**Kick-off: automatic tape library for a 19 inch rack**

Backup customers with small server rooms still change tapes by hand and miss nights. We will build them a rackmount robotic tape library: it stores half-inch cartridges and loads them into tape drives on command from the backup server. Plan for 3,000 a year.

**It must fit**
- 19 inch rack, 4U (177.8 mm): body under 450 mm wide, 482.6 mm over the mounting flanges, holes 465.1 mm apart. The rack's rails carry it under its long edges. Depth at most 900 mm over everything.
- At most 30 kg without cartridges; two people lift it in.
- A 150 N pull at the front must not draw it out of the rack.

**It must handle**
- Cartridges 105.4 wide, 102 long, 21.5 mm thick, 200 g, with a 7 mm cut corner and a grip notch in each side, 3.5 to 8 mm from the label end. At least 40 of them.
- Half-height drives, 146 x 206 x 41 mm, 1.5 kg, 27 W. Two at first, room for at least three. Their mouths may need a 12 N push.
- From standing at a slot to any drive: within 60 s.

**People**
- Operators work at the front. They carry cartridges away in batches of ten or more, each batch released singly by the server, and can exchange two without removing a batch. Nothing seats the wrong way round. Without power, everything can still be got out.
- Technicians at the rear change a drive, a power supply or the controller without tools, the rest staying on.

**Surroundings**
- 100 to 240 V through C14 inlets. One failed supply must not stop it.
- Room at 10 to 35 °C, air from front to rear, warming by at most 15 K.
- Ports: duplex LC at each drive, RJ45, USB.
- It travels by carrier, without cartridges; the robot must not slide about.

**Making it**
We are a rack equipment maker with sheet-metal, machining, welding and painting shops and an assembly hall. Regular suppliers cover plastics, castings, extrusions, powder metal, springs, turned parts, plating and electronics.

The designer's answer:

## What 4U leaves for 40 cartridges

Body width (450 mm), height (177.8 mm) and depth (900 mm) all press on the layout. A cartridge lying flat needs a 24.5 mm row, so six rows fit in the height. Four columns at 111 mm pitch on both sides of a central aisle give 6 x 4 x 2 = 48 slots. A fifth column would bring the depth from 808 to 919 mm.

The load cases are modest:
- 24 + 48 x 0.2 = 33.6 kg on the rack's rails with two drives; each further drive adds 1.5 kg and its sled.
- 12 x 0.2 kg, or 24 N, in each magazine.
- 12 N of push at a drive's mouth.
- 150 N of pull at the front, 75 N on each ear.

## Layout and main choices

| Question | Chosen | Alternative | Why it loses |
|---|---|---|---|
| Cartridges | flat, six rows | on edge | only one layer fits; 444 / 24.5 gives 18 a side, 36 in all |
| Drives | at the rear end of the aisle | beside the aisle | 206 + 214 + 100 = 520 mm wide |
| Turning motor | at the rim of a large wheel | under the axis | the motor is 26 mm long; the lowest slot floor lies at 14.5 mm |
| Lift | M4 lead screw | toothed belt | faster, but needs a brake to hold without current, and 60 s doesn't call for the speed |
| Unlocking magazines | the robot presses a lever | four solenoids | four more actuators and leads; a hand release is needed either way |

Drives at the rear mean that the picker must face left, rear and right. Its nose sweeps a radius of 103 mm; the cartridge ends stand 107 mm from the middle, which leaves 4 mm. Four drive bays at 43.5 mm take 174 of the 175 mm body height.

## Only 14.5 mm under the lowest tape

To reach the lowest row, everything below the cartridge must lie under 14.5 mm. The stack is 3.5 mm to the carriage's underside, 2 mm carriage, 4 mm elevator plate, 3.4 mm turntable and 1.5 mm picker floor: 14.4 mm. So no motor stands under the tape.

- **Travel:** a pinion on a fixed rack, 344.5 mm. The shoes are 98 and 124 mm apart on the two tracks, to keep the carriage from cocking; as the pinion drives at one side only, this is to be tested.
- **Lift:** the rows need 130 mm and the drive bays 130.5 mm; the stops allow 131.5 mm. The screw's lead angle is 3.6°, well below the friction angle, so it holds by itself. With about 10 N of own weight, friction and cable drag (estimated) and 2 N of cartridge, it takes 12 N x 1.77 mm x 0.30 = 6.4 mNm of the motor's 12.
- **Turn:** 18 teeth on 158, within ±90°.
- **Slide:** 123 mm. The motor gives 0.2 Nm / 9 mm = 22 N at the pinion.

Slots are 92 mm deep, so cartridges stand 10 mm out and their grip notches are free. Two 1.5 mm fingers enter them from the sides; jaws above and below would have to share the 3 mm between cartridges. A cam opens the fingers, and a pull closes them.

## Letting people in, one batch at a time

Four magazines hold twelve cartridges each. Each has its own lever with two hooks. At the rear end of its travel, the picker presses the lever at its height, and a sprung ejector pushes that magazine out by 10 mm, past its hooks. Behind the hole at each side of the rear, a bar presses both levers of that side when a pin is pushed in.

Unless its lever stays pressed, the lower left magazine, seen from the front, stops after 175 mm, which brings its front column of three slots just past the bezel. Keys in the slots meet a cartridge's uncut corner. An off-centre groove and a rib refuse a magazine from the other side.

## Modules, power and air

Drives, supplies and controller are held by captive thumbscrews and plug in blind; slanted lances and tapered edges lead them in. Each supply gives 160 W. Four drives and their fans take 4 x 27 + 4 x 4 = 124 W, which leaves 36 W for robot, boards and losses.

With two drives the heat is about 110 W (estimated). At 12 K that needs 110 / (1.2 x 1005 x 0.012) = 7.6 l/s. Fans in sleds and supplies draw it through the perforated front. A duct makes each sled's fan draw through its drive, and blanks close empty bays.

## Pieces and processes at 3,000 a year

| Pieces | Material | Process | What it asks of the shape |
|---|---|---|---|
| Base, bay walls, bulkhead, shelf, sled tray | galvanised steel 1 mm | turret punch, brake | one thickness, standard forms, no dedicated die |
| Cover | galvanised steel 1 mm | punched, folded, powder coated | shallow ribs, masked threads and earth points |
| Magazine rails (12,000), sled faces, blanks | galvanised steel 1 mm | stamped; rails and blanks then folded | pilot hole, sound webs |
| Ears | steel DC01, 2 mm | laser, brake, powder coat | one bend |
| Carriage, yoke, picker, lock levers | galvanised steel 1.5 and 2 mm | laser, brake | reliefs at bends |
| Elevator | aluminium 5052, 4 mm | laser, drilled, tapped | flat |
| Tracks | aluminium 6063 | extruded, sawn, tapped | one section for both sides |
| Magazines, fronts, bezel, keys, ducts | PC-ABS V0 | moulded | even walls, draft |
| Turntable, travel rack, slider, shoes, nut, motor block, ejectors | acetal | moulded | runs dry on steel and aluminium |
| Pinions, cam | sintered steel | pressed | straight walls |
| Slot springs (48,000) | stainless 301, 0.3 mm | blanked, multi-slide | three fingers in one piece |

Drives, supplies, fans, gear motors, ball bushes, sensors, barcode reader, display, connectors and fasteners are bought.

## Order of assembly

1. Bezel with keys and panel board onto the base; then the robot, built aside, together with its tracks.
2. Lower rails, pillars, upper rails, release bars, bulkhead with ejectors, mail stop, locks.
3. Backplane and power board, shelf, bay walls, cables, ears and cover.
4. Supplies, sleds, blanks, controller and cover plates from the rear; magazines last, from the front. Then calibration and an earth test.

## Check against the brief

| Target | Verdict |
|---|---|
| 40 cartridges | met: 48 |
| Room for three drives | met: four bays |
| 19 inch, 4U | met: body 447 x 175 mm, 482.6 over ears, holes 465.1 apart |
| Depth 900 mm | met: 808 mm, from the fan guards' screws to the front lamps |
| 30 kg | met: 24 kg with two drives |
| 150 N pull | 75 N x 11.55 mm bends an ear to 49 MPa at its screw hole, and each of its two M3 screws takes 78 N across; the 1 mm chassis side behind them takes the same moment, to be tested |
| 60 s to a drive | by working about 32 s: lift 15, travel 4, turn 3, three strokes 10; to be tested |
| 12 N push | 22 N at the pinion, of which friction takes an estimated quarter; to be tested |
| Batches, released singly | twelve in each, with a lever of its own; the release to be tested |
| Exchange of two | three slots open; needs the same release, to be tested with it |
| Nothing seats the wrong way round | magazines: met by groove and rib; cartridges: by the keys, except for one turned over and a quarter round, as its cut corner then lies at the key. It stands 105.4 - 102 = 3.4 mm further out, at 103.6 mm from the middle, and would slip past the bezel's edge at 103.3. So the chassis front beside the magazines reaches 105 mm, where it stops this one and passes the others at 107; both to be tested with the magazine's play and a cartridge lying askew |
| Access without power | magazines: a bar for each side, pin force to be tested; to take the lower left one right out, the pin must be held in; a cartridge in a drive comes out with the sled, but how a hand then frees it isn't shown and has to be asked of the drive's maker; missed for a cartridge in the picker, which has no release by hand, and for a magazine that the picker is reaching into. For both, a reserve of current for the robot and its control has to let it put the cartridge into a slot and draw back after a power cut; its size has to be worked out, and it takes room |
| Changes without tools | met: two or three thumbscrews a module; live plugging to be tested |
| One supply fails | 160 W against 124 W plus robot and boards; to be tested |
| Mains and ports | met: C14 on supplies for 100 to 240 V, LC, RJ45, USB |
| Room of 10 to 35 °C, 15 K of warming | 7.6 l/s needed for 12 K with two drives; to be tested, also with four |
| Transport | a steel key through the cover pins the parked robot; to be tested |

**Trade-offs I accept**
- Only the lower left magazine has an out-stop. The others come right out and need both hands. A full one that slips drops 2.4 kg of tapes: each of the four needs a catch that holds it while its rail still carries it, until a hand frees it; its place has to be worked out.
- The robot cannot be changed in the rack; the chassis is exchanged.
- Backplane and power board are single, so a fault there stops the library.
- The floor may sag by up to 1 mm when full, and the elevator may droop as much (both estimated). The ramp at the picker's nose and its flared walls have to take that up, and in the lowest row also the 0.8 mm by which the slots' floors fall toward their mouths. The ramp is 1.2 mm deep, which leaves only 0.4 mm there, where the lift can go no lower: a deeper lead-in or higher floors in those slots have to be worked out before release, then tested.
- The lowest cartridges pass only 0.4 mm above the rail's fences as a magazine slides; to be tested with full magazines, and if they touch, the fences must become lower.

## Tapes dropped or stuck

The model that follows still lacks the catches, the reserve and a surer lead-in for the lowest row. All three hold up its release: the catches for people's feet, the reserve because the brief allows no exception, the lead-in because a tape could jam there.

design.py (build123d, millimetres) builds the pieces and their assembly, and ends with product, the parts list, where each made piece names the folder of its shop programs. Its other words: bodies: what moves as one, the first standing still; joins: how the copies of a body hold; joints: a tree, each at 0 in the pose drawn; stops: copies that meet at the end of a range; couples: gears, screws, belts and cables; followers: pushed along until they touch; springs: their two ends; cables: drawn only; order: each copy with the way it comes from, and how far; show: about six seconds of the product at work; bends: pressed aside as the other moves; carries: the load of its use; yearly: how many are made in a year; spec: the ratings, loads, sizes and flows of such a product; tools: tool points with their payload. Part 1 of 3:

FILE: design.py
"""4U robotic tape library: 48 slots, two drives, two supplies. The rear faces lie in y = 0, the front is toward +y."""
from math import acos, atan2, cos, degrees, hypot, pi, radians, sin, sqrt, tan

from build123d import *


X, Y, Z = Vector(1, 0, 0), Vector(0, 1, 0), Vector(0, 0, 1)
CUT, ON = Mode.SUBTRACT, (Align.CENTER, Align.CENTER, Align.MIN)
SIDES = (-1, 1)


def at(points, way, along=None):
    """Places at these points, their z toward way and their x along along."""
    return [Plane(p, x_dir=along, z_dir=way).location for p in points]


def rear(points, y=0):
    """Places at (x, z) that look to the rear."""
    return at([(x, y, z) for x, z in points], -Y, X)


def grid(xs, ys):
    return [(x, y) for x in xs for y in ys]


def bank(s, z):
    """Brings a piece of the +x side to height z; for s = -1 it is turned over to the other side."""
    return Pos(0, 0, z) * Rot(0, 180 * (s < 0), 0)


def behind(places, depth):
    """The places on the far side of a stack of this depth, looking the other way."""
    return [p * Pos(0, 0, -depth) * Rot(180, 0, 0) for p in places]


# Chassis
T, T15, T2 = 1, 1.5, 2  # sheet
HALF, HEIGHT, DEPTH, BEZEL = 223.5, 175, 750, 25
MID = HEIGHT / 2
DIMPLE, DIMPLE_D, COLLAR = 2.5, 7, 1.1
WALL, DECK, ROOF = HALF - T - DIMPLE, T + DIMPLE, HEIGHT - T - DIMPLE  # the faces that the dimples bear on
M3_CLEAR, RIVET_D, STANDOFF_D, STANDOFF = 3.4, 2.4, 4.2, 6
DRAFT = 0.5
BAY = 43.5
BAYS = [k * BAY for k in range(4)]
BAY_LEFT, BAY_RIGHT, BULKHEAD = -91, 101, 229
PORTAL, GATE, BASE_SIDE = 103, 105, 132  # the cartridges stand out of their magazines, and pass beside the portal and its wider face, the gate
RAIL_Y, RAIL_HALF, TRACK_SCREWS = 502, 248, (-235, -120, 0, 120, 235)  # magazine rails and tracks, about their middle
TOP_SCREWS = {"left": [(-103, 27), (-103, 222)], "right": [(128, 27), (128, 222)], "bulkhead": grid((-203, 203), [256]), "portal": grid((-93, 93), [721])}
FLOOR_SCREWS = {"left": grid([-103], (40, 180)), "right": grid([111], (40, 180)), "bulkhead": grid((-196, -131, 131, 196), [241]),
                "track": grid((-121, 121), [RAIL_Y + y for y in TRACK_SCREWS])}
TOP_DIMPLES = at([(x, y, HEIGHT - T) for some in TOP_SCREWS.values() for x, y in some], -Z)
FLOOR_DIMPLES = at([(x, y, T) for some in FLOOR_SCREWS.values() for x, y in some], Z)
SIDE_DIMPLES = [p for s in SIDES for p in at([(s * (HALF - T), y, 34) for y in (25, 200, 447, 677)], -s * X)]
RIB, RIBS = (440, 2, 0.6), at([(s * 119, 490, HEIGHT - T) for s in SIDES], -Z, Y)
EAR_Z, EAR_HOLE, EAR_TIP = (29.5, 59.5), (465.1 / 2, 36.7), 482.6 / 2  # rack 19
EAR_SCREWS = grid((718, 737), [54])
SHELF_SCREWS, BULKHEAD_SCREW = grid((40, 180), [79]), (219, 100)
BEZEL_SCREWS = grid((-91.3, 91.3), (-74.7, 74.7))
KEY_SLOT_Y, SHIP_KEY, KEY_SLOT = 445, (10, 41), (2, 10.6)

# Rear modules: x, and z above the floor of the bay
FACE_Z = (0.3, BAY - 0.2)
SLED_THUMBS, SUPPLY_THUMBS, COLUMN_SCREWS = [(-97.6, 29), (108.2, 12)], [(-216.2, 75), (-216.2, 31), (-103.6, 54.8)], [(125.2, 30.5), (217.2, 30.5)]
FERRULE_D, COLUMN_X, STEP_X = 5.5, 120, (-105.1, -97.1)
BLANK_RIVETS = grid((-63.2, -22.4, 40.3), [37]) + grid((-63.2, 0, 40.3), [7.6])
BLANK_PEGS = behind(rear([(-73.6, 37), (30.1, 37), (-52.3, 7.6), (50.9, 7.6)]), T)
BLANK_GRIP = (-3, 17)
LOW_RIVETS = grid((-77.8, -14.5, -9.6, 20.7), [5.6])
SLED_RIVETS, HOOD_RIVETS = [(-80, 28), (-80, 11.4), (-6, 38.5), (42.9, 38.5), (71.6, 9.7)], [(-20.9, 23.5), (58.1, 23.5)]
SLED_SCREWS = [(-78.2, 37.7), (-76, 22.3), (10.5, 38.5)]
SLED_FAN, SLED_FAN_DEEP = (-47, 22), 28
SLED_FAN_SCREWS = grid((SLED_FAN[0] - 16, SLED_FAN[0] + 16), (SLED_FAN[1] - 16, SLED_FAN[1] + 16))  # fan 40
HANDLE_D, HANDLE_OUT, HANDLE_R, HANDLE_ENDS = 8, 27, 12, grid((-21, 43), [7.5])
HOOD_APEX, HOOD_Z = (32, -21), (12, 35)
PORT = Pos(*HOOD_APEX, 25) * Rot(0, 0, 45) * Pos(12, -T / 2, 0) * Rot(90, 0, 0)
DRIVE, DRIVE_FRONT, SLED_FLOOR, WING = (146, 206, 41), BULKHEAD - 1, 2.2, 17  # 5.25 inch half height
PORT_SCREW, PORT_POST = PORT * Pos(11.5, -5.8, -27) * Rot(-90, 0, 0), 18  # under the port's board
DUCT = (36.8, 1.4)  # from a sled's fan to its drive: inside, wall
DRIVE_SCREWS = [p for s in SIDES for p in at([(s * (DRIVE[0] / 2 + T + 0.2), DRIVE_FRONT - y, SLED_FLOOR + 10) for y in (47.4, 126.6)], s * X)]
GUIDE = (180, 1.6, 5)  # length, gap, height
GUIDES = {s: at([(x, 105, z + WING + T / 2) for z in BAYS], -s * X, Y) for s, x in zip(SIDES, (BAY_LEFT, BAY_RIGHT))}
SUPPLY_X, SUPPLY_FAN, INLET = (-210, -111), (-171.2, 48), (-125.2, 51.7)
SUPPLY_FAN_SCREWS = grid((SUPPLY_FAN[0] - 25, SUPPLY_FAN[0] + 25), (SUPPLY_FAN[1] - 25, SUPPLY_FAN[1] + 25))  # fan 60
INLET_SCREWS = grid([INLET[0]], (INLET[1] - 20, INLET[1] + 20))
SUPPLY_LAMPS, SUPPLY_RIVETS = grid([-205.8], (58, 48, 38)), [(-135.7, 76.6), (-129.4, 16), (-119.5, 16)]
FENCE, FUNNEL, FUNNEL_ANGLE = (20, 4), (14, 4), 8  # lances beside a supply, and slanted ones that lead it in
SUPPLY_FENCES = [p for s, x in zip(SIDES, SUPPLY_X) for p in at([(x + s * (0.8 - FENCE[1] / 2), y, T) for y in (82, 150)], Z, s * Y)]
SUPPLY_FUNNELS = [Pos(x + 1.8 * s, 57, T) * Rot(0, 0, (90 + FUNNEL_ANGLE) * s) * Pos(0, FUNNEL[1] / 2) for s, x in zip(SIDES, SUPPLY_X)]
TRAY_X, TRAY_RIVETS = (124, 209), grid((128.6, 209.6), [14.5])
HOOK = (20, 7, 2.3)  # lances over the edges of the controller's tray
TRAY_HOOKS = [p for s, x in zip(SIDES, TRAY_X) for p in at([(x + s * (HOOK[2] - HOOK[1] / 2), y, T) for y in (35, 105, 175)], Z, s * Y)]
JACKS = {"network": (147.3, 16, 13.5, 21), "service": (165, 14, 12, 18), "usb": (198, 14.5, 7, 14)}  # x, width, height, depth
JACK_PEGS = [("network", 5.7, 11, 3.3), ("network", 7.8, 14, 1.6), ("service", 5.1, 7.9, 3.3), ("usb", 6.6, 10.4, 2.3)]  # from the middle, y, hole
BRIDGE, BRIDGE_AT = (22, 5, 2.3), rear([(171.8, 33.5)])

# Boards: length, width, screw holes, and where the middle of the underside lies
PCB, PANEL_AT, UPRIGHT = 1.6, 38.5, 89
BOARDS = {"Controller": (76, 205, grid((-29, 29), (-70, 86)), Pos(171, 105.5, T + 8)),
          "Backplane": (132, 159, grid((-36, 58), (-50, 68)), Pos(142, BULKHEAD - STANDOFF + T, 86.5) * Rot(90, 0, 0)),
          "Power": (56, 150, grid((-22, 22), (-32, 56)), Pos(-137, BULKHEAD - STANDOFF + T, MID) * Rot(90, 0, 0)),
          "Sled": (22, 170, grid([0], (-80, 66)), Pos(86, 123, WING + STANDOFF)),
          "Robot": (68, 78, grid((-28, 28), (-30, 30)), Pos(0, UPRIGHT + STANDOFF, 50) * Rot(-90, 0, 180)),
          "Panel": (126, 62, grid((-58, 58), (-26, 26)), Pos(0, PANEL_AT, 17) * Rot(0, 180, 0))}
HEADERS = {"Power": {"feed": (-15, -64)}, "Backplane": {"feed": (-52, -36), "robot": (-52, 7), "panel": (-52, 51), "magazines": (33, 7)},
           "Sled": {"power": (0, -54), "library": (0, -63), "fan": (0, -71)}, "Panel": {"bus": (46, -15)},
           "Robot": {"bus": (0, -30.5), "lift": (-29.5, -16), "travel": (29.5, -16), "home": (29.5, -1), "slider": (-11, 33), "elevator": (12, 33)}}  # where the cables plug in
PLUG_Y, PLUG_UP, SUPPLY_PLUG = 208, 4, (-137, 44)
SOCKETS = {"Backplane": [(86, z + WING + STANDOFF + PCB + PLUG_UP) for z in BAYS] + [(171, T + 8 + PCB + PLUG_UP)],
           "Power": [(SUPPLY_PLUG[0], SUPPLY_PLUG[1] + z) for z in BAYS[::2]]}

# Front, seen from the cold aisle about the middle of each moulding
FRONT = Pos(0, DEPTH, MID) * Rot(-90, 0, 180)
SKIN, VENT_D, VENT_PITCH = 2, 4.8, 8.3
VENT_SHIFT = VENT_PITCH / 2  # on the magazines, toward the bezel
MAG_FRONT, MAG_FRONT_AT, BADGE_D = (119.5, 85.8), (163.75, 44.1), 30
FRONT_SCREWS, FRONT_BOSS = grid((-3.5 * VENT_PITCH, 3.5 * VENT_PITCH), (-3 * VENT_PITCH, 3 * VENT_PITCH)), 5  # driven through four of the vents
FINGER_POCKET = (50, 17)  # in a front's outer side
DISPLAY, DISPLAY_AT = (62, 33), (0, 33)
KEYS, KEY_D, POWER_KEY, POWER_KEY_D = grid((42, 53), (35.7, 46.7)), 8, (-46.7, 41.7), 13
KEY_TRAVEL, KEY_PLAY = 0.3, 0.4  # the play lies between a key's flange and the bezel
LAMPS = grid((-29.4, -9.8, 9.8, 29.4), [57])

# Magazines: x from the mouth, y from the middle of the first column, z from the middle row
CARTRIDGE = (105.4, 102, 21.5)  # LTO
COLUMN, ROW, SLOT, MAG_WALL, MAG_BACK = 111, 24.5, (108.2, 22, 92), 2.2, 2.5
COLUMNS, ROWS = [k * COLUMN for k in range(4)], (-ROW, 0, ROW)
MOUTH, FIRST_COLUMN, MAG_HALF, MAG_Z = 117, 322, 38, (50, 131)
SLOT_SHIFT = 0.9  # the slots lie off centre, to leave room for their springs
CUT_CORNER, RUNNER_Z = 7, -8  # of the cartridge, and of the groove that takes the rail's lip: both refuse the wrong way round
LEAF_T, LEAF_W, LEAF_Y, LEAF_TIP, LEAF_SCREW = 0.3, 7, 53, (50, 55.1), (56.6, ROW / 2)
RAIL_FLOORS, RAIL_SCREWS, RAIL_FENCE = [z - MAG_HALF for z in MAG_Z], grid((-205, 0, 205), [23]), (30, 1.8)  # the fences stay under the lowest cartridges
RAIL_FENCES = at([(MOUTH - 0.8 - RAIL_FENCE[1] / 2, y, 0) for y in range(-195, 196, 78)], Z, Y)
RAIL_FUNNEL, RAIL_FUNNEL_ANGLE = (14, RAIL_FENCE[1]), 7
RAIL_FUNNELS = [Pos(MOUTH - 1.7, 234 * s) * Rot(0, 0, RAIL_FUNNEL_ANGLE * s - 90) * Pos(0, RAIL_FUNNEL[1] / 2) for s in SIDES]
RAIL_END, PILLAR_X, SENSOR_X = RAIL_HALF - 5, 126, 185  # a pillar and a sensor stand behind the magazines' tails
LOCK, LOCK_DROP, LOCK_PIN = (121, 240), 4.9, 6  # pivot, outboard of the hook so that a pull shuts it; a lever's middle lies below its magazine's
LOCK_LEG, LOCK_WEB, LOCK_PAD, LOCK_SPRING = 22, -8.3, 20, (95, 22)  # legs and the end of the arm, above and below the middle; spring's x and length
LOCK_SOLE, LOCK_NOSE = 1, 3.4  # the y where a lever's soles end; the diameter of its tail's nose
EJECTOR, EJECT, EJECTOR_POST = (160, 266.1, 22), 10, 22  # its face, from a magazine's middle height; stroke
MAIL, MAIL_PIVOT, MAIL_LUG = 175, (340, 19), 356  # the mail slot opens so far; its stop's pivot; the face of the magazine's lug
BAR_Z, BAR_SCREWS, RELEASE, STOP_X = 18, (50, 170), 17, WALL - 2 * T - 0.1 - T15 / 2
SHOULDER = 1.7

# Robot: x and y from the picker's pivot
PARK, TRAVEL, LIFT, STROKE = 360, (-48.5, 296), (-43.6, 87.9), 123
MODULE, PINION, WHEEL, GEAR_WIDTH = 1, 18, 158, 3.5
PINION_R, CENTRES = MODULE * PINION / 2, MODULE * (PINION + WHEEL) / 2
TOWER, POST_X, POST_D, POST_TOP, TRAVEL_X = 76, 68, 8, 165, -93
AXIS_X = sqrt(CENTRES**2 - TOWER**2)  # of the lead screw, and on the other side of the turning motor
TURN_MESH = degrees(atan2(TOWER, -AXIS_X))
TRACK_X, CARRIAGE_Y, SHOE = (94, 112, 130), (-61, 93), (16, 2.6, 3)  # a track's lip and its beam
SHOES = [(-1, -48), (-1, 50), (1, -48), (1, 76)]  # side and y
CARRIAGE_TOP, TRAVEL_EAR, LIFT_EAR = DECK + T2, 15.5, 146.3
END_STOP = (12, 4.8)
END_STOP_AT = at([(-70, PARK + TRAVEL[0] + CARRIAGE_Y[0] - (T + END_STOP[1]) / 2, T)], Z, -X)
RACK_WIDTH, TRAVEL_RACK_SCREWS = 4, grid((-165, -82, 0, 82, 165), [4.3])
PLATE, MOTOR_SHELF = 4, 5.6  # the elevator's thickness; the turning motor's face above it
BUSHES, BUSH_HOLES = [Pos(s * POST_X, TOWER) for s in SIDES], grid([0], (-12, 12))  # LMH8UU
NUT_AT, NUT_HOLES = Pos(AXIS_X, TOWER) * Rot(0, 0, -30), grid((-9, 9), [0])
BLOCK_AT, BLOCK_HOLES = Pos(-AXIS_X, TOWER), grid((-12, -4), [18])
TABLE, TABLE_SCREWS, TABLE_PEG = 3.4, grid((-44, 44), (-44, 44)), (67, 5)  # peg: from the axis, diameter
LOW_TRAY = MAG_Z[0] - ROW - SLOT[1] / 2  # the floor of the lowest slot and of the lowest drive's mouth
PICKER_HALF, NOSE_R, TAIL_R = 53.2, 103, 76.5
KEEL, HOOK_OUT, KEEL_DEEP = (17, 30, 70), 3, 3  # the picker's slot that the keels run in: half its width; their ends
WALLS, RAMP, FLARE = (-87, 53.5), (1.2, 8), (1, 15)  # the picker's walls along y; depth and angle of the lead-ins at its nose and its walls
PUSHER, MOTOR_Y, SLIDE_Z, GRIP_Z, SLIDE_FACE, GRIP_FACE = 16, 52, 7.8, 15, 18.5, -8
FINGER_PIVOT, FINGER_SPRING, CAM_R, CAM_THROW, CAM_PEG = (48.5, 41.5), (38, 18, 36), 7, 2.4, (7.9, 2.4)  # peg: from the axis, diameter
READER_SCREWS, CABLE_POSTS = grid((-14.5, 14.5), [26]), grid((-12, -4, 4), [66])
TRAVEL_SENSOR, TURN_SENSOR, TAPE_SENSOR = Pos(90.6, 88.5, CARRIAGE_TOP), Pos(-19.5, 83.5) * Rot(0, 0, 180), Pos(29.3, 21.5, 12.5) * Rot(180, 0, 0)
SMALL_HOLES, LARGE_HOLES = grid((-4.5, 4.5), [0]), grid([0], (-5.5, 5.5))  # of the 12 and the 16 mm gear motor


def seats(board):
    """The places of a board's screws, on its underside."""
    return [BOARDS[board][3] * Pos(x, y) for x, y in BOARDS[board][2]]


def header(board, name):
    return BOARDS[board][3] * Pos(HEADERS[board][name])


def on_board(board, x, z):
    """Where a place of the rear lies on an upright board."""
    return x - BOARDS[board][3].position.X, z - BOARDS[board][3].position.Z


# Features, added to the part or sketch that is being built


def rect(x0, x1, y0, y1, mode=Mode.ADD):
    with Locations(((x0 + x1) / 2, (y0 + y1) / 2)):
        Rectangle(abs(x1 - x0), abs(y1 - y0), mode=mode)


def circles(points, d, mode=CUT):
    with Locations(*points):
        Circle(d / 2, mode=mode)


def box(x0, x1, y0, y1, z0, z1, mode=Mode.ADD):
    with Locations(((x0 + x1) / 2, (y0 + y1) / 2, (z0 + z1) / 2)):
        Box(abs(x1 - x0), abs(y1 - y0), abs(z1 - z0), mode=mode)


def rods(places, d, start, end, mode=Mode.ADD):
    with Locations(*places), Locations((0, 0, start)):
        Cylinder(d / 2, end - start, align=ON, mode=mode)


def holes(places, d, depth=T):
    rods(places, d, -depth, 0, CUT)


def fold(path, along, t=T, r=None):
    """Bent sheet: path is its middle line, along its width; the inside radius is t unless r is given."""
    plane = Plane(path[0], z_dir=along)
    with BuildSketch(plane) as section:
        with BuildLine():
            FilletPolyline(*[plane.to_local_coords(Vector(p)) for p in path], radius=(r or t) + t / 2)
        trace(line_width=t)
    extrude(section.sketch, amount=Vector(along).length, dir=along)


def drafted(plane, x0, x1, y0, y1, height, taper=DRAFT, mode=Mode.ADD):
    with BuildSketch(plane) as foot:
        rect(x0, x1, y0, y1)
    extrude(foot.sketch, amount=height, taper=taper, mode=mode)


def bosses(places, d, height, mode=Mode.ADD):
    """Drafted bosses, or the holes of core pins; d is at the root."""
    with Locations(*places):
        Cone(d / 2, d / 2 - height * tan(radians(1.5 * DRAFT)), height, align=ON, mode=mode)


def collars(places):
    """Extruded and tapped M3."""
    rods(places, 3 + T, 0, COLLAR)
    rods(places, 3, -T, COLLAR, CUT)


def dimples(places):
    for shift, mode in ((0, Mode.ADD), (-T, CUT)):
        with Locations(*places), Locations((0, 0, shift)):
            Cone(DIMPLE_D / 2 + DIMPLE, DIMPLE_D / 2, DIMPLE, align=ON, mode=mode)
    rods(places, M3_CLEAR, 0, DIMPLE, CUT)


def lances(places, w, l):
    with Locations(*places):
        box(-w / 2, w / 2, -l / 2, l / 2, -T, 0, CUT)
        box(-w / 2, w / 2, -l / 2 - T / 2, -l / 2 + T / 2, -T / 2, l - T / 2)


def stepped(places, w, path):
    """Strips of width w cut free along both sides and pushed up: path is their underside, as (y, z)."""
    with BuildSketch(Plane.YZ) as section:
        Polygon(*path, *[(y, z + T) for y, z in path[::-1]], align=None)
    with Locations(*places):
        box(-w / 2, w / 2, path[0][0], -path[0][0], -T, 0, CUT)
        add(Solid.extrude(section.sketch.face(), w * X).moved(Pos(-w / 2, 0, 0)))


# Chassis


def make_base():
    with BuildPart() as base:
        x, y = WALL - T / 2, DEPTH - T / 2
        fold([(-x, 3, BASE_SIDE), (-x, 3, T / 2), (x, 3, T / 2), (x, 3, BASE_SIDE)], (0, DEPTH - 5, 0))
        box(-WALL + 4, WALL - 4, T, 3, 0, T)
        fold([(-PORTAL, y, 5), (-PORTAL, y, ROOF - T / 2), (-PORTAL, 714, ROOF - T / 2)], (2 * PORTAL, 0, 0))
        fold([(-215, y - 10, T / 2), (-215, y, T / 2), (-215, y, RAIL_FLOORS[0] - T)], (430, 0, 0))  # sills take the portal's load to the sides
        box(-85, 85, 700, DEPTH - 8, ROOF - T, ROOF, CUT)
        box(-82, 82, DEPTH - 6, DEPTH, 0, 150, CUT)  # air, and room for the robot's board
        for s in SIDES:
            box(s * PORTAL, s * (MOUTH - 0.5), DEPTH - T, DEPTH, RAIL_FLOORS[1] - T - 5.5, RAIL_FLOORS[1] - T)  # under the upper rail's front end
            box(s * PORTAL, s * GATE, DEPTH - T, DEPTH, 5, ROOF - 3 * T)  # stops a cartridge that lies a quarter round, and so stands further out
            outside = [(RAIL_Y + y, z + floor) for y, z in RAIL_SCREWS for floor in RAIL_FLOORS] + [BULKHEAD_SCREW] + SHELF_SCREWS * (s < 0)
            holes(at([(s * WALL, y, z) for y, z in outside], s * X), M3_CLEAR)
            collars(at([(s * (WALL - T), y, z) for y, z in EAR_SCREWS], -s * X))
            collars(at([(s * WALL, y, BAR_Z) for y in BAR_SCREWS] + [(WALL, *MAIL_PIVOT)] * (s > 0), s * X))
        collars([p * Pos(0, 0, DIMPLE + T) for p in SIDE_DIMPLES])
        collars(at([(x, y, ROOF - T) for x, y in TOP_SCREWS["portal"]], -Z))
        holes([FRONT * Pos(p) for p in BEZEL_SCREWS], M3_CLEAR)
        dimples(FLOOR_DIMPLES)
        lances(SUPPLY_FENCES, *FENCE)
        lances(SUPPLY_FUNNELS, *FUNNEL)
        lances(END_STOP_AT, *END_STOP)
        w, l, h = HOOK
        stepped(TRAY_HOOKS, w, [(-l / 2, -T), (h - l / 2, h - T), (l / 2 - h * (sqrt(2) - 1), h - T)])
    return base.part

def make_cover():
    with BuildPart() as cover:
        x, z = HALF - T / 2, HEIGHT - T / 2
        fold([(-x, 3, 0), (-x, 3, z), (x, 3, z), (x, 3, 0)], (0, DEPTH - 3, 0))
        box(-HALF + 4, HALF - 4, 0, 3, HEIGHT - T, HEIGHT)
        for s in SIDES:
            fold([(s * x, 10, 26), (s * x, 1.5 * T, 26), (s * 211, 1.5 * T, 26)], (0, 0, 142))  # seats of the outer thumbscrews
            box(s * WALL, s * HALF, DEPTH - 4.5, DEPTH, EAR_Z[0] - 0.5, EAR_Z[1] + 0.5, CUT)
            holes(at([(s * HALF, y, z) for y, z in EAR_SCREWS], s * X), 7)
        tapped = [(x, z + bay) for x, z in SUPPLY_THUMBS[:2] for bay in BAYS[::2]] + [(COLUMN_SCREWS[1][0], COLUMN_SCREWS[1][1] + bay) for bay in BAYS]
        collars(behind(rear(tapped), 2 * T))
        dimples(TOP_DIMPLES + SIDE_DIMPLES)
        l, w, h = RIB
        for place in RIBS:
            for shift, mode in ((0, Mode.ADD), (-T, CUT)):
                with BuildSketch(Plane(place).offset(shift)):
                    RectangleRounded(l + 2 * h, w + 2 * h, 2 * h)
                extrude(amount=h, taper=45, mode=mode)
        with Locations((0, KEY_SLOT_Y, HEIGHT - T)):
            Box(*KEY_SLOT, T, align=ON, mode=CUT)
        holes([(-33, 345, HEIGHT)], 3)
    return cover.part


def bay_wall(s, name, foot, head, end, tapped):
    """A wall of the drive bay, its flanges turned outward to x = foot and head."""
    x = (BAY_LEFT, BAY_RIGHT)[s > 0] + s * T / 2
    with BuildPart() as wall:
        fold([(foot, 3, DECK + T / 2), (x, 3, DECK + T / 2), (x, 3, ROOF - T / 2), (head, 3, ROOF - T / 2)], (0, end - 3, 0))
        fold([(x, 10, 8), (x, 1.5 * T, 8), (head, 1.5 * T, 8)], (0, 0, HEIGHT - 16))
        if s > 0:  # room for the backplane and the controller
            box(x + 15, head, end, BULKHEAD - 0.5, ROOF - T, ROOF)
            box(foot - 3, head, T, 2 * T, 0, 26, CUT)
        else:
            holes(at([(BAY_LEFT, y, z) for y, z in SHELF_SCREWS], X), M3_CLEAR)
        collars(at([(x, y, ROOF - T) for x, y in TOP_SCREWS[name]], -Z) + at([(x, y, DECK + T) for x, y in FLOOR_SCREWS[name]], Z))
        collars(behind(rear(tapped), 2 * T))
        l, gap, h = GUIDE
        with Locations(*GUIDES[s]):
            for k in SIDES:
                box(-l / 2, l / 2, k * (gap + T) / 2, k * (gap / 2 + T + h), -T, 0, CUT)
                box(-l / 2, l / 2, k * gap / 2, k * (gap / 2 + T), -T / 2, h)
    return wall.part


def in_bays(point, bays=BAYS):
    return [(point[0], point[1] + z) for z in bays]


def make_left_wall():
    return bay_wall(-1, "left", -107, -109, BULKHEAD - 0.5, in_bays(SLED_THUMBS[0]) + in_bays(SUPPLY_THUMBS[2], BAYS[::2]))


def make_right_wall():
    return bay_wall(1, "right", 119, 134, 215, in_bays(SLED_THUMBS[1]) + in_bays(COLUMN_SCREWS[0]))


BANKS = grid((1, -1), MAG_Z)  # side and height of the four magazines; the first has the mail slot
SPRING_SEATS = at([(s * LOCK_SPRING[0], BULKHEAD + T, z - LOCK_DROP + LOCK_LEG) for s, z in BANKS], Y)
EJECTOR_SEATS = at([(s * EJECTOR[0], BULKHEAD, z + EJECTOR[2]) for s, z in BANKS], Y)


def make_bulkhead():
    y, x = BULKHEAD + T / 2, WALL - 1.5 * T
    with BuildPart() as plate:
        box(-WALL + 3, WALL - 3, BULKHEAD, BULKHEAD + T, DECK + 2, ROOF - 2)
        fold([(-211, 250, ROOF - T / 2), (-211, y, ROOF - T / 2), (-211, y, 150)], (422, 0, 0))  # takes a pull on the lock pins to the cover's screws
        for s in SIDES:
            fold([(s * 108, 250, DECK + T / 2), (s * 108, y, DECK + T / 2), (s * 108, y, 20)], (s * 97, 0, 0))
            box(s * 108, s * 211, 250, 263, ROOF - T, ROOF)
            fold([(s * 200, y, 70), (s * x, y, 70), (s * x, 212, 70)], (0, 0, 60))
            box(s * 209, s * WALL, BULKHEAD, BULKHEAD + T, 0, 27, CUT)  # the release bar passes
            collars(at([(s * (WALL - 2 * T), *BULKHEAD_SCREW)], -s * X))
            rods([(s * LOCK[0], LOCK[1], 0)], LOCK_PIN + 0.1, 0, HEIGHT, CUT)
        box(-86, 72, BULKHEAD, BULKHEAD + 3 * T, 10, ROOF, CUT)  # to the drives' mouths
        box(-205, -172, BULKHEAD, BULKHEAD + T, 30, 150, CUT)  # air to the supplies
        for name, to in [(name, to) for name in ("Power", "Backplane") for to in HEADERS[name]]:
            with Locations(header(name, to)):
                Box(19, 18 if to == "feed" else 12, 2 * STANDOFF, mode=CUT)
        rods(EJECTOR_SEATS, STANDOFF_D, 0, T, CUT)
        collars(at([(x, y, ROOF - T) for x, y in TOP_SCREWS["bulkhead"]], -Z) + at([(x, y, DECK + T) for x, y in FLOOR_SCREWS["bulkhead"]], Z) + SPRING_SEATS)
        rods(seats("Backplane") + seats("Power"), STANDOFF_D, -STANDOFF, 0, CUT)
    return plate.part


def make_supply_shelf():
    x0, x1, z = -WALL + 1.5 * T, BAY_LEFT - 1.5 * T, 2 * BAY + T / 2
    with BuildPart() as shelf:
        fold([(x0, 10, 72), (x0, 10, z), (x1, 10, z), (x1, 10, 72)], (0, 195, 0))
        collars(at([(x0 + T / 2, y, z) for y, z in SHELF_SCREWS], X) + at([(x1 - T / 2, y, z) for y, z in SHELF_SCREWS], -X))
        lances([Pos(0, 0, 2 * BAY) * p for p in SUPPLY_FENCES], *FENCE)
        lances([Pos(0, 0, 2 * BAY) * p for p in SUPPLY_FUNNELS], *FUNNEL)
    return shelf.part


def make_magazine_rail():  # its flanged inner edge is borne at both ends
    x, inner, lip, end = WALL - 1.5 * T, 110.5, MAG_HALF + RUNNER_Z, RAIL_HALF - 10
    with BuildPart() as rail:
        fold([(p, -RAIL_HALF, z) for p, z in ((inner, -6), (inner, -T / 2), (x, -T / 2), (x, lip), (212.3, lip))], (0, 2 * RAIL_HALF, 0))
        for s in SIDES:
            box(0, inner + 2.5, s * (RAIL_HALF - 4), s * RAIL_HALF, -6, 0, CUT)
            box(x - 3, WALL, s * end, s * RAIL_HALF, -T, 0, CUT)
            box(210, WALL, s * end, s * RAIL_HALF, 0, MAG_HALF, CUT)
            with Locations(Pos(215, s * end, lip) * Rot(0, 0, -15 * s)):  # leads the magazine in
                box(-5, 0, -15 * s, 5 * s, -T, T, CUT)
            for y in (55, 115, 175):
                box(x - T, x + T, s * (y - 22), s * (y + 22), 12, 26, CUT)
            for y in (62, 172):
                box(134, 200, s * (y - 45), s * (y + 45), -T, 0, CUT)
            holes([(PILLAR_X, s * RAIL_END)], M3_CLEAR)
            collars(at([(SENSOR_X, s * RAIL_END, -T)], -Z))
        collars(at([(x - T / 2, y, z) for y, z in RAIL_SCREWS], -X))
        holes(at([(x + T / 2, MAIL_PIVOT[0] - RAIL_Y, MAIL_PIVOT[1] - RAIL_FLOORS[0])], X), 3.1)
        lances(RAIL_FENCES, *RAIL_FENCE)
        lances(RAIL_FUNNELS, *RAIL_FUNNEL)
        holes([(166, 0)], 5)  # for the die's pilot
    return rail.part


def ear(s):  # keeps the library in its rack; the rack's rails carry it
    x, y = s * (WALL + T2 / 2), DEPTH - 0.5 - T2 / 2
    with BuildPart() as part:
        fold([(x, 712, EAR_Z[0]), (x, y, EAR_Z[0]), (s * EAR_TIP, y, EAR_Z[0])], (0, 0, EAR_Z[1] - EAR_Z[0]), T2)
        fillet(part.edges().filter_by(Axis.Y).group_by(Axis.X)[-(s > 0)], 2)
        holes(at([(s * EAR_HOLE[0], y + T2 / 2, EAR_HOLE[1])], Y), 6.5, T2)
        holes(at([(s * (WALL + T2), y, z) for y, z in EAR_SCREWS], s * X), M3_CLEAR, T2)
    return part.part


def make_left_ear():
    return ear(-1)


def make_right_ear():
    return ear(1)


# Rear faces and modules


def drive_face():
    """The outline of a drive bay's face, in the sketch that is being built."""
    rect(STEP_X[0] + 0.2, COLUMN_X - 0.2, *FACE_Z)
    rect(STEP_X[0], STEP_X[1] + 0.2, 0, 16.9, CUT)
    rect(74.5, COLUMN_X, 0, 2.2, CUT)
    circles(SLED_THUMBS, FERRULE_D)
    circles([(-92.8, 4.5), (115.2, 5.5)], 2.5)


def make_drive_blank():
    with BuildPart() as blank:
        with BuildSketch(Plane.XZ):
            drive_face()
            circles(BLANK_RIVETS, RIVET_D + 0.1)
            rect(BLANK_GRIP[0] - 1.5, BLANK_GRIP[1] + 1.5, 34.5, BAY, CUT)
        extrude(amount=-T)
        fold([(BLANK_GRIP[0], T / 2, 30), (BLANK_GRIP[0], T / 2, 37), (BLANK_GRIP[0], T / 2 + 4.2, 41.2)], (BLANK_GRIP[1] - BLANK_GRIP[0], 0, 0))
        rods(BLANK_PEGS, 3, 0, 0.5)
        rods(BLANK_PEGS, 3, -T, 0.5 - T, CUT)
    return blank.part


def make_blank_baffle():  # stiffens the blank
    with BuildPart() as baffle:
        y = 1.5 * T
        fold([(-85, 14, 2), (-85, y, 2), (-85, y, 42.5), (-85, 14, 42.5)], (170, 0, 0))
        box(BLANK_GRIP[0] - 3, BLANK_GRIP[1] + 3, 0, 20, 33, BAY, CUT)
        holes(rear(BLANK_RIVETS, T), RIVET_D + 0.1)
        rods(BLANK_PEGS, 3.3, 0, T, CUT)
    return baffle.part


def make_cover_plate():
    with BuildPart() as plate:
        with BuildSketch(Plane.XZ):
            rect(COLUMN_X + 0.2, HALF, *FACE_Z)
            circles(COLUMN_SCREWS, M3_CLEAR)
        extrude(amount=-T)
    return plate.part


def make_lock_plate():
    l, w, h = BRIDGE
    with BuildPart() as plate:
        add(make_cover_plate())
        holes(rear(grid((165.2, 178.4), [16.5])), 3)
        stepped([p * Rot(0, 0, 90) for p in BRIDGE_AT], w, [(-l / 2, -T), (h - l / 2, h - T), (l / 2 - h, h - T), (l / 2, -T)])
    return plate.part


def make_shipping_lock():  # pins the parked robot's yoke through the cover for transport
    with BuildPart() as key:
        with BuildSketch():
            rect(-SHIP_KEY[0] / 2, SHIP_KEY[0] / 2, 6 - SHIP_KEY[1], 0)
            rect(-10, 10, 0, 6)
            fillet(vertices(), 1)
        extrude(amount=T)
    return key.part


def make_sled_face():
    with BuildPart() as face:
        with BuildSketch(Plane.XZ):
            drive_face()
            circles(LOW_RIVETS + SLED_RIVETS + HOOD_RIVETS + [(101, 26.5)], RIVET_D + 0.1)
            circles(SLED_SCREWS + HANDLE_ENDS, M3_CLEAR)
            circles([SLED_FAN], 37)
            rect(-17, 55, HOOD_Z[0] - 0.3, HOOD_Z[1] + 0.3, CUT)
            with Locations((75, 38.3), (100.7, 38.3)):
                SlotOverall(9, 1.5, mode=CUT)
            with Locations((-85.3, 19.3), (64.3, 19.3)):
                SlotOverall(7, 1.5, rotation=90, mode=CUT)
        extrude(amount=-T)
        collars(behind(rear(SLED_FAN_SCREWS), T))
    return face.part


def make_sled_tray(drilled=True):
    x, z, wing = DRIVE[0] / 2 + 0.2 + T / 2, SLED_FLOOR - T / 2, WING + T / 2
    with BuildPart() as tray:
        fold([(BAY_LEFT + 0.4, 16, wing), (-x, 16, wing), (-x, 16, z), (x, 16, z), (x, 16, wing), (BAY_RIGHT - 0.4, 16, wing)], (0, 190, 0))
        fold([(-85, 13, z), (-85, 1.5 * T, z), (-85, 1.5 * T, 42.5)], (162, 0, 0))
        box(-70, 70, 13, 16, z - T / 2, z + T / 2)
        box(SLED_FAN[0] - 21, SLED_FAN[0] + 21, 0, 6, 0, BAY, CUT)
        box(SLED_FAN[0], 63, 0, 6, HOOD_Z[0] - 0.5, HOOD_Z[1] + 0.3, CUT)
        box(SLED_FAN[0], -12, 0, 6, HOOD_Z[1], BAY, CUT)
        box(-50, 50, 45, 180, 0, SLED_FLOOR, CUT)
        for s, edge in zip(SIDES, (BAY_LEFT, BAY_RIGHT)):  # the wings find their guides
            with Locations(Pos(edge - 3.4 * s, 206, wing) * Rot(0, 0, 15 * s)):
                box(0, 5 * s, -15, 5, -T, T, CUT)
        rods([PORT_SCREW], STANDOFF_D, -PORT_POST, 0, CUT)
        holes(rear(SLED_RIVETS, T), RIVET_D + 0.1)
        collars(behind(rear(SLED_SCREWS), 2 * T))
        holes(DRIVE_SCREWS, M3_CLEAR)
        rods(seats("Sled"), STANDOFF_D, -STANDOFF, 0, CUT)
        if drilled:  # too near the bend to be punched
            holes(rear(LOW_RIVETS, T), RIVET_D + 0.1)
            holes(rear(HANDLE_ENDS, T), M3_CLEAR)
    return tray.part


def make_port_hood():
    (x, y), (low, high), foot = HOOD_APEX, HOOD_Z, 1.5 * T
    run = foot - y
    with BuildPart() as hood:
        fold([(-24.5, foot, low + 2.5), (x - run, foot, low + 2.5), (x, y, low + 2.5), (x + run, foot, low + 2.5), (62.5, foot, low + 2.5)], (0, 0, high - low - 5))
        box(-24.5, x - run - 2, T, 2 * T, low, high)
        slope = Pos(x, y, 0) * Rot(0, 0, 45)  # x runs down the slope that carries the port
        for z, s in ((low + T / 2, 1), (high - T / 2, -1)):
            fold([(slope * Pos(p)).position for p in ((3, 0, z + 5 * s), (3, 0, z), (3, 4, z))], (slope * Pos(24, 0, 0)).position - slope.position)
            with BuildSketch(Plane(slope).offset(z - T / 2)):
                Polygon((3, 2), (27, 2), (27, 4), (3, 28), align=None)
            extrude(amount=T)
        with Locations(PORT):
            Box(15.25, 10.4, 2 * T, mode=CUT)  # SFP bezel opening
        holes(rear(HOOD_RIVETS, T), RIVET_D + 0.1)
    return hood.part


def grille(rings, spoke, angle):
    """Ring slots between four spokes."""
    with BuildSketch() as slots:
        for inner, outer in rings:
            Circle(outer)
            Circle(inner, mode=CUT)
        for turn in (0, 90):
            Rectangle(80, spoke, rotation=angle + turn, mode=CUT)
        fillet(vertices(), spoke / 2)
    return slots.sketch


def make_fan_guard():
    with BuildPart() as guard:
        with BuildSketch():
            RectangleRounded(40, 40, 3)
            rect(-22, 0, -20, 20)
            add(grille([(14.5, 18.7), (5.5, 13)], 1.6, 0), mode=CUT)
            circles(grid((-16, 16), (-16, 16)), 3.2)
        extrude(amount=T)
        fold([(-20, -16, T / 2), (-23.5, -16, T / 2), (-23.5, -16, -20)], (0, 32, 0))  # hides the fan's leads
    return guard.part


def make_fan_duct():  # sits round the fan's four screws, so that all its air comes through the drive
    half, wall, length = DUCT[0] / 2, DUCT[1], DRIVE_FRONT - DRIVE[1] - T - 0.2
    with BuildPart() as duct:
        drafted(Plane.XY, -half - wall, half + wall, -half - wall, half + wall, length)
        drafted(Plane.XY, -half, half, -half, half, length, -DRAFT, CUT)
        box(0, half + wall, -2.2, 2.2, length - 2, length, CUT)  # the fan's leads
    return duct.part


def make_handle():
    (x0, z), (x1, _) = HANDLE_ENDS
    with BuildPart() as handle:
        with BuildLine():
            FilletPolyline((x0, 0, z), (x0, -HANDLE_OUT, z), (x1, -HANDLE_OUT, z), (x1, 0, z), radius=HANDLE_R)
        with BuildSketch(Plane.XZ):
            circles(HANDLE_ENDS[:1], HANDLE_D, Mode.ADD)
        sweep()
        rods(rear(HANDLE_ENDS), 3, 0, 8, CUT)
    return handle.part


def make_supply_face():
    with BuildPart() as face:
        with BuildSketch(Plane.XZ):
            rect(-HALF, STEP_X[0] - 0.2, FACE_Z[0], FACE_Z[1] + BAY)
            for z in BAYS[:2]:
                rect(STEP_X[0] - 1, STEP_X[1] - 0.2, z + FACE_Z[0], z + 16.6)
            rect(-214.5, -112, 0, 1.5, CUT)
            with Locations(SUPPLY_FAN):
                add(grille([(23.6, 29.4), (14.3, 20.6)], 3, 45), mode=CUT)
            with Locations(INLET):
                RectangleRounded(23, 31.4, 4, mode=CUT)
            circles(SUPPLY_THUMBS, FERRULE_D)
            circles(SUPPLY_FAN_SCREWS + INLET_SCREWS, 3.2)
            circles(SUPPLY_LAMPS, 3.1)
            circles(SUPPLY_RIVETS, RIVET_D + 0.1)
            circles([(-216, 15)], 4)  # manual release of the magazines
        extrude(amount=-T)
    return face.part


JACK_Z = T + 8 + PCB


def make_controller_face():
    with BuildPart() as face:
        with BuildSketch(Plane.XZ):
            rect(COLUMN_X + 0.2, HALF, *FACE_Z)
            circles(COLUMN_SCREWS, FERRULE_D)
            circles(TRAY_RIVETS + [(181, 14.5)], RIVET_D + 0.1)
            circles(grid((132.3, 213), [21.5]), 3)  # the outer one releases the magazines
            for x, w, h, _ in JACKS.values():
                rect(x - w / 2 - 0.5, x + w / 2 + 0.5, JACK_Z - 0.5, JACK_Z + h + 0.5, CUT)
        extrude(amount=-T)
    return face.part


def make_controller_tray():
    with BuildPart() as tray:
        box(*TRAY_X, 3, 200, T, 2 * T)
        fold([(TRAY_X[0], 12, 1.5 * T), (TRAY_X[0], 1.5 * T, 1.5 * T), (TRAY_X[0], 1.5 * T, 9)], (TRAY_X[1] - TRAY_X[0], 0, 0))
        for s, edge in zip(SIDES, TRAY_X):  # finds its hooks
            with Locations(Pos(edge - 3 * s, 200, T) * Rot(0, 0, 15 * s)):
                box(0, 5 * s, -15, 5, 0, T, CUT)
        for x, z in TRAY_RIVETS:
            box(x - 3.6, x + 3.6, T, 2 * T, 7, z + 4)
        holes(rear(TRAY_RIVETS, T), RIVET_D + 0.1)
        rods(seats("Controller"), STANDOFF_D, -8, 0, CUT)
    return tray.part


def board(name):
    length, width, screws, _ = BOARDS[name]
    with BuildPart() as part:
        with BuildSketch():
            Rectangle(length, width)
            circles(screws, 3.2)
        extrude(amount=PCB)
    return part.part

def make_controller_board():
    with BuildPart() as part:
        add(board("Controller"))
        for kind, half, y, d in JACK_PEGS:
            x, y, _ = Vector(JACKS[kind][0], y) - BOARDS["Controller"][3].position
            rods(grid((x - half, x + half), [y]), d, 0, PCB, CUT)
    return part.part


def make_backplane():
    return board("Backplane")


def make_power_board():
    return board("Power")


def make_sled_board():
    return board("Sled")


def make_robot_board():
    return board("Robot")


def make_panel_board():
    return board("Panel")


# Front


def front_shell(width, height):
    """A shell, open toward the chassis."""
    with BuildPart() as shell:
        drafted(Plane.XY, -width / 2, width / 2, -height / 2, height / 2, BEZEL)
        chamfer(shell.faces().sort_by(Axis.Z)[-1].edges(), 1)
        drafted(Plane.XY, SKIN - width / 2, width / 2 - SKIN, SKIN - height / 2, height / 2 - SKIN, BEZEL - SKIN, mode=CUT)
    return shell.part


def vents(columns, rows):
    return [p.position + BEZEL * Z for p in GridLocations(VENT_PITCH, VENT_PITCH, columns, rows).local_locations]


def make_magazine_front(badge=False):
    wells, (pocket, deep) = at([(x, y, BEZEL) for x, y in FRONT_SCREWS], -Z), FINGER_POCKET
    with BuildPart() as front:
        add(front_shell(*MAG_FRONT))
        drafted(Plane.XY, -MAG_FRONT[0] / 2 - 1, -MAG_FRONT[0] / 2 + SKIN + 1, -pocket / 2, pocket / 2, deep, 3, CUT)
        holes([p + VENT_SHIFT * X for p in vents(13, 9) if not badge or hypot(p.X, p.Y) > BADGE_D / 2 + 6], VENT_D, SKIN)
        bosses(wells, 7.8, BEZEL - FRONT_BOSS)
        bosses(wells, VENT_D + 0.1, BEZEL - FRONT_BOSS - SKIN, CUT)
        rods(FRONT_SCREWS, 2.5, FRONT_BOSS, BEZEL, CUT)
        if badge:
            holes([(VENT_SHIFT, 0, BEZEL)], BADGE_D + 0.4, 0.4)
    return front.part


def make_badge_front():
    return make_magazine_front(badge=True)


def make_badge():
    with BuildPart() as badge:
        Cylinder(BADGE_D / 2, T, align=ON)
    return badge.part


def make_bezel():
    posts = [p.position for p in seats("Panel")]
    reach = BEZEL - SKIN - posts[0].Z
    with BuildPart() as bezel:
        add(front_shell(2 * PORTAL + 0.6, HEIGHT - 1))
        bosses(at([(x, y, BEZEL - SKIN) for x, y in BEZEL_SCREWS], -Z), 5.8, BEZEL - SKIN)
        bosses(BEZEL_SCREWS, 2.4, BEZEL - SKIN, CUT)
        with BuildSketch(Plane.XY.offset(BEZEL - SKIN + 0.5)):
            with Locations(DISPLAY_AT):
                Rectangle(*DISPLAY)
        with BuildSketch(Plane.XY.offset(BEZEL)):
            with Locations(DISPLAY_AT):
                Rectangle(DISPLAY[0] + 8, DISPLAY[1] + 7)
        loft(mode=CUT)
        with BuildSketch(Plane.XY.offset(BEZEL)):
            with Locations(DISPLAY_AT):
                Rectangle(*DISPLAY)
            circles(KEYS, KEY_D + 0.5, Mode.ADD)
            circles([POWER_KEY], POWER_KEY_D + 0.5, Mode.ADD)
            circles(LAMPS, 3.3, Mode.ADD)
        extrude(amount=-SKIN, mode=CUT)
        bosses(at([(p.X, p.Y, BEZEL - SKIN) for p in posts], -Z), 6, reach)
        bosses(posts, 2.4, reach, CUT)
        holes([p for p in vents(24, 20) if abs(p.X) > 8 * VENT_PITCH or p.Y < -2 * VENT_PITCH], VENT_D, SKIN)
    return bezel.part


def key(d):
    with BuildPart() as cap:
        Cylinder(d / 2 + 1.2, 1, align=ON)
        rods([(0, 0)], d, 1, SKIN + 2 + KEY_PLAY)
        chamfer(cap.edges().sort_by(Axis.Z)[-1], 0.5)
        holes([(0, 0, 2.6)], d - 2.4, 2.6)
        rods([(0, 0)], 2.4, KEY_PLAY, 2.6)
    return cap.part


def make_key():
    return key(KEY_D)


def make_power_key():
    return key(POWER_KEY_D)


# Magazines and their locks


def magazine(s):
    """For the bank on side s, where it is placed by bank(): s * z is up."""
    width, height, deep = SLOT
    back, lean, front = deep + MAG_BACK, deep * tan(radians(DRAFT)), DEPTH - FIRST_COLUMN
    start, end = SLOT_SHIFT - width / 2 - lean, SLOT_SHIFT + width / 2 + lean
    cell, tail = COLUMNS[-1] + COLUMN + start, LOCK[1] - FIRST_COLUMN
    with BuildPart() as shell:
        drafted(Plane.YZ, start - MAG_WALL, front + 2, -MAG_HALF, MAG_HALF, back)
        box(0, back, front, front + 2, -MAG_HALF, MAG_HALF, CUT)
        with BuildSketch(Plane.YZ):  # a tapered tab leads it in; its windows take the lock's hooks
            edge = MAG_HALF - 0.1
            Polygon((tail + 13, 3 - edge), (start - 3, -edge), (start - 1, -edge), (start - 1, edge), (start - 3, edge), (tail + 13, edge - 3), align=None)
            with Locations(*grid([tail + 20.9], [s * (k * LOCK_LEG - LOCK_DROP) for k in SIDES])):
                Rectangle(7.2, 5, mode=CUT)
        extrude(amount=MAG_BACK)
        with BuildSketch(Plane.YZ):  # twelve slots, and an empty cell behind the front
            with Locations(*grid([y + SLOT_SHIFT for y in COLUMNS], ROWS)):
                Rectangle(end - start, height + 2 * lean)
            rect(cell, front - 1.7, MAG_WALL - MAG_HALF, MAG_HALF - MAG_WALL)
        extrude(amount=deep, taper=DRAFT, mode=CUT)
        with BuildSketch(*[Plane.XY.offset(z - 6.5 * s) for z in ROWS]):  # keys for the cartridge's cut corner
            corner, key = -s * CARTRIDGE[0] / 2, CUT_CORNER - 0.5
            for y in COLUMNS:
                wall = y + SLOT_SHIFT - s * (width / 2 + 0.2)
                Polygon(*[(deep, y + corner + s * key), (deep - key - abs(wall - y - corner), wall), (deep, wall)][::s], align=None)
        extrude(amount=0.7, both=True)
        with BuildSketch(Plane.XY.offset(-ROW)):  # finger room in the shelves
            with Locations(*grid([0], COLUMNS)):
                Polygon((0, -30), (22, -18), (22, 18), (0, 30), align=None)
        extrude(amount=2 * ROW, mode=CUT)
        seats = at([(MAG_FRONT_AT[0] - MOUTH + x, front, z + s * (MID + k * MAG_FRONT_AT[1] - level)) for x, z in FRONT_SCREWS for k, level in zip(SIDES, MAG_Z)], Y)
        bosses(seats, 4.8, FRONT_BOSS)  # one set for the lower front, one for the upper
        bosses([p * Pos(0, 0, FRONT_BOSS) * Rot(180, 0, 0) for p in seats], 1.85, FRONT_BOSS, CUT)
        with BuildSketch(Plane.YZ.offset(back)):  # runners with flared grooves for the rail's lip
            with Locations(*grid(COLUMNS, [s * RUNNER_Z])):
                for k in SIDES:
                    Polygon(*[(y, k * z) for y, z in ((-50, 2.9), (-42, 0.85), (42, 0.85), (42, 3.9), (-50, 3.9))][::k], align=None)
            rect(-50, -20, -s * RUNNER_Z - 1, -s * RUNNER_Z + 1)  # meets the lip if the magazine is upside down
        extrude(amount=5.3, taper=DRAFT)
        with Locations(*grid([back], COLUMNS)):
            box(0, 0.5, -42, 41, s * RUNNER_Z - 1, s * RUNNER_Z + 1)
        with Locations(Pos(back + 2.5, -50, s * RUNNER_Z) * Rot(0, 0, -20)):
            box(0, 5, -2, 12, -5, 5, CUT)
        if s > 0:  # meets the mail slot's stop, and lifts it on the way back
            with BuildSketch(Plane.YZ.offset(back)), Locations((MAIL_LUG - FIRST_COLUMN, MAIL_PIVOT[1] - MAG_Z[0])):
                Polygon((-11, -4.5), (0, -4.5), (0, 0.5), (-2, 0.5), (-11, -3.7), align=None)
            extrude(amount=3.8, taper=DRAFT)
        with Locations(*[(0, y + LEAF_Y, z) for y, z in grid(COLUMNS, ROWS)]):
            half = LEAF_W / 2 + 0.3
            box(deep, back, -5.3, 0.25, -half, half, CUT)  # a finger's root bears on this window's edge
            box(back - 1.3, back, 0, 1.4, -half, half, CUT)
        screws = [(y + LEAF_SCREW[0], LEAF_SCREW[1]) for y in COLUMNS]
        bosses(at([(deep, y, z) for y, z in screws], -X), 4.6, 6)
        bosses(at([(back, y, z) for y, z in screws], -X), 1.8, 7.2, CUT)
    return shell.part


def make_magazine():
    return magazine(1)


def make_right_magazine():
    return magazine(-1)


def make_slot_spring():  # three fingers; each bridges from its root to the slot's wall, and presses on the far edge of its cartridge's notch to draw it home
    x, bump = SLOT[2] + MAG_BACK + LEAF_T / 2, SLOT[2] - 19.5
    path = [(x, LEAF_Y + 5), (x, LEAF_Y), (bump + 3.4, LEAF_Y), (bump, LEAF_Y - 2.5), (bump - 3.4, LEAF_Y), LEAF_TIP]
    with BuildPart() as spring:
        for z in ROWS:
            fold([(*p, z - LEAF_W / 2) for p in path], (0, 0, LEAF_W), LEAF_T, 4 * LEAF_T)
        with BuildSketch(Plane.YZ.offset(x - LEAF_T / 2)):
            rect(LEAF_Y + 1.4, LEAF_Y + 9, -ROW - LEAF_W / 2, ROW + LEAF_W / 2)
            circles([LEAF_SCREW], 2.3)
        extrude(amount=LEAF_T)
    return spring.part


def make_lock_lever():  # about its pivot; one for each magazine, the upper standing on the lower
    web, seat, foot = LOCK_WEB + T15 / 2, LOCK_SPRING[0] - LOCK[0], (MAG_Z[1] - MAG_Z[0] - T15) / 2 - 0.1
    tail = BULKHEAD + T + LOCK_SPRING[1] - LOCK[1]
    with BuildPart() as lever:
        fold([(-6.5, 0, -LOCK_LEG), (-6.5, web, -LOCK_LEG), (-6.5, web, LOCK_LEG), (-6.5, 0, LOCK_LEG)], (18, 0, 0), T15)
        for s, reach in zip(SIDES, (41, 30)):  # two hooks; the picker presses the nose of the longer tail
            with BuildSketch(Plane.XY.offset(s * LOCK_LEG - T15 / 2)):
                Polygon((-6.5, -3), (11.5, -3), (11.5, 8), (-4.3, 8), (-4.3, 18), (-2, 18), (-2, 18.5), (-5.8, 23.3), (-reach, 23.3), (-reach, tail), (-18, tail), (-6.5, -1), align=None)
                rect(seat - 2, seat + 2, tail - 5, tail)
                if s < 0:
                    circles([(LOCK_NOSE / 2 - reach, 23.3)], LOCK_NOSE, Mode.ADD)
            extrude(amount=T15)
        fold([(14, LOCK_SOLE, -foot), (14, web, -foot), (14, web, foot), (14, LOCK_SOLE, foot)], (8, 0, 0), T15)  # its soles stay on the other lever's when only one turns
        with BuildSketch(Plane.XZ.offset(-LOCK_WEB)):
            rect(0, 22, -15, 15)
            rect(0, 90, -6, 6)
            rect(86, 94, -LOCK_PAD, LOCK_PAD)  # the release bar presses here
        extrude(amount=-T15)
        rods([(0, 0)], LOCK_PIN + 0.2, -MID, MID, CUT)
    return lever.part


def make_lock_pin():
    with BuildPart() as pin:
        Cylinder(LOCK_PIN / 2, HEIGHT - 2 * T - 0.5, align=ON)
    return pin.part


def release_bar(s):  # its upright presses both levers of a side
    x, end, top = WALL - T - T15 / 2, LOCK[1] + LOCK_WEB - T15 / 2, MAG_Z[1] - LOCK_DROP + 5
    with BuildPart() as bar:
        fold([(s * 210.5, 7, BAR_Z - 7), (s * x, 7, BAR_Z - 7), (s * x, end + 7.5, BAR_Z - 7)], (0, 0, 14), T15)
        box(s * (x - T15 / 2), s * (x + T15 / 2), end - 6, end + 7.5, BAR_Z, 34)
        box(s * (x - T15 / 2), s * (x + T15 / 2), end + 2.5, end + 7.5, BAR_Z, 45)
        fold([(s * 210.5, end, 36), (s * x, end, 36), (s * x, end + 7.5, 36)], (0, 0, top - 36), T15)
        with BuildSketch(Plane.YZ.offset(s * x)):
            with Locations(*[(y - RELEASE / 2, BAR_Z) for y in BAR_SCREWS]):
                SlotOverall(RELEASE + 4, 4.3)
        extrude(amount=T15, both=True, mode=CUT)
    return bar.part


def make_release_bar():
    return release_bar(1)


def make_right_release_bar():
    return release_bar(-1)


def make_mail_stop():  # its weight lays its hook in the mail magazine's way, unless the lock lever stays pressed and holds its ramp down
    x, (y, z), hook = STOP_X, MAIL_PIVOT, MAIL_LUG + MAIL + T15 / 2
    ramp = Pos(0, LOCK[1] + LOCK_WEB + T15, MAG_Z[0] - LOCK_DROP - LOCK_PAD) * Rot(12, 0, 0)
    with BuildPart() as stop:
        fold([(x, y, z - 3.5), (x, hook, z - 3.5), (212.3, hook, z - 3.5)], (0, 0, 8), T15)
        with BuildSketch(Plane.YZ.offset(x - T15 / 2)):
            foot = [(ramp * Pos(0, along, -6)).position for along in (33, 23)]
            Polygon((foot[1].Y, z - 1), (y, z - 3.5), (y, z + 4.5), (foot[0].Y + 6, z + 4.5), *[(p.Y, p.Z) for p in foot], align=None)
            circles([MAIL_PIVOT], 10, Mode.ADD)
        extrude(amount=T15)
        fold([(ramp * Pos(p)).position for p in ((x, 23, -6), (x, 23, -T15 / 2), (209, 23, -T15 / 2))], (ramp * Pos(0, 10)).position - ramp.position, T15)
        with Locations(ramp):
            box(209, x - 3.5, -2, 23, -T15, 0)
        holes(at([(x + T15 / 2, y, z)], X), 4.2, T15)
    return stop.part


EJECTOR_LENGTH = EJECTOR[1] - BULKHEAD - T
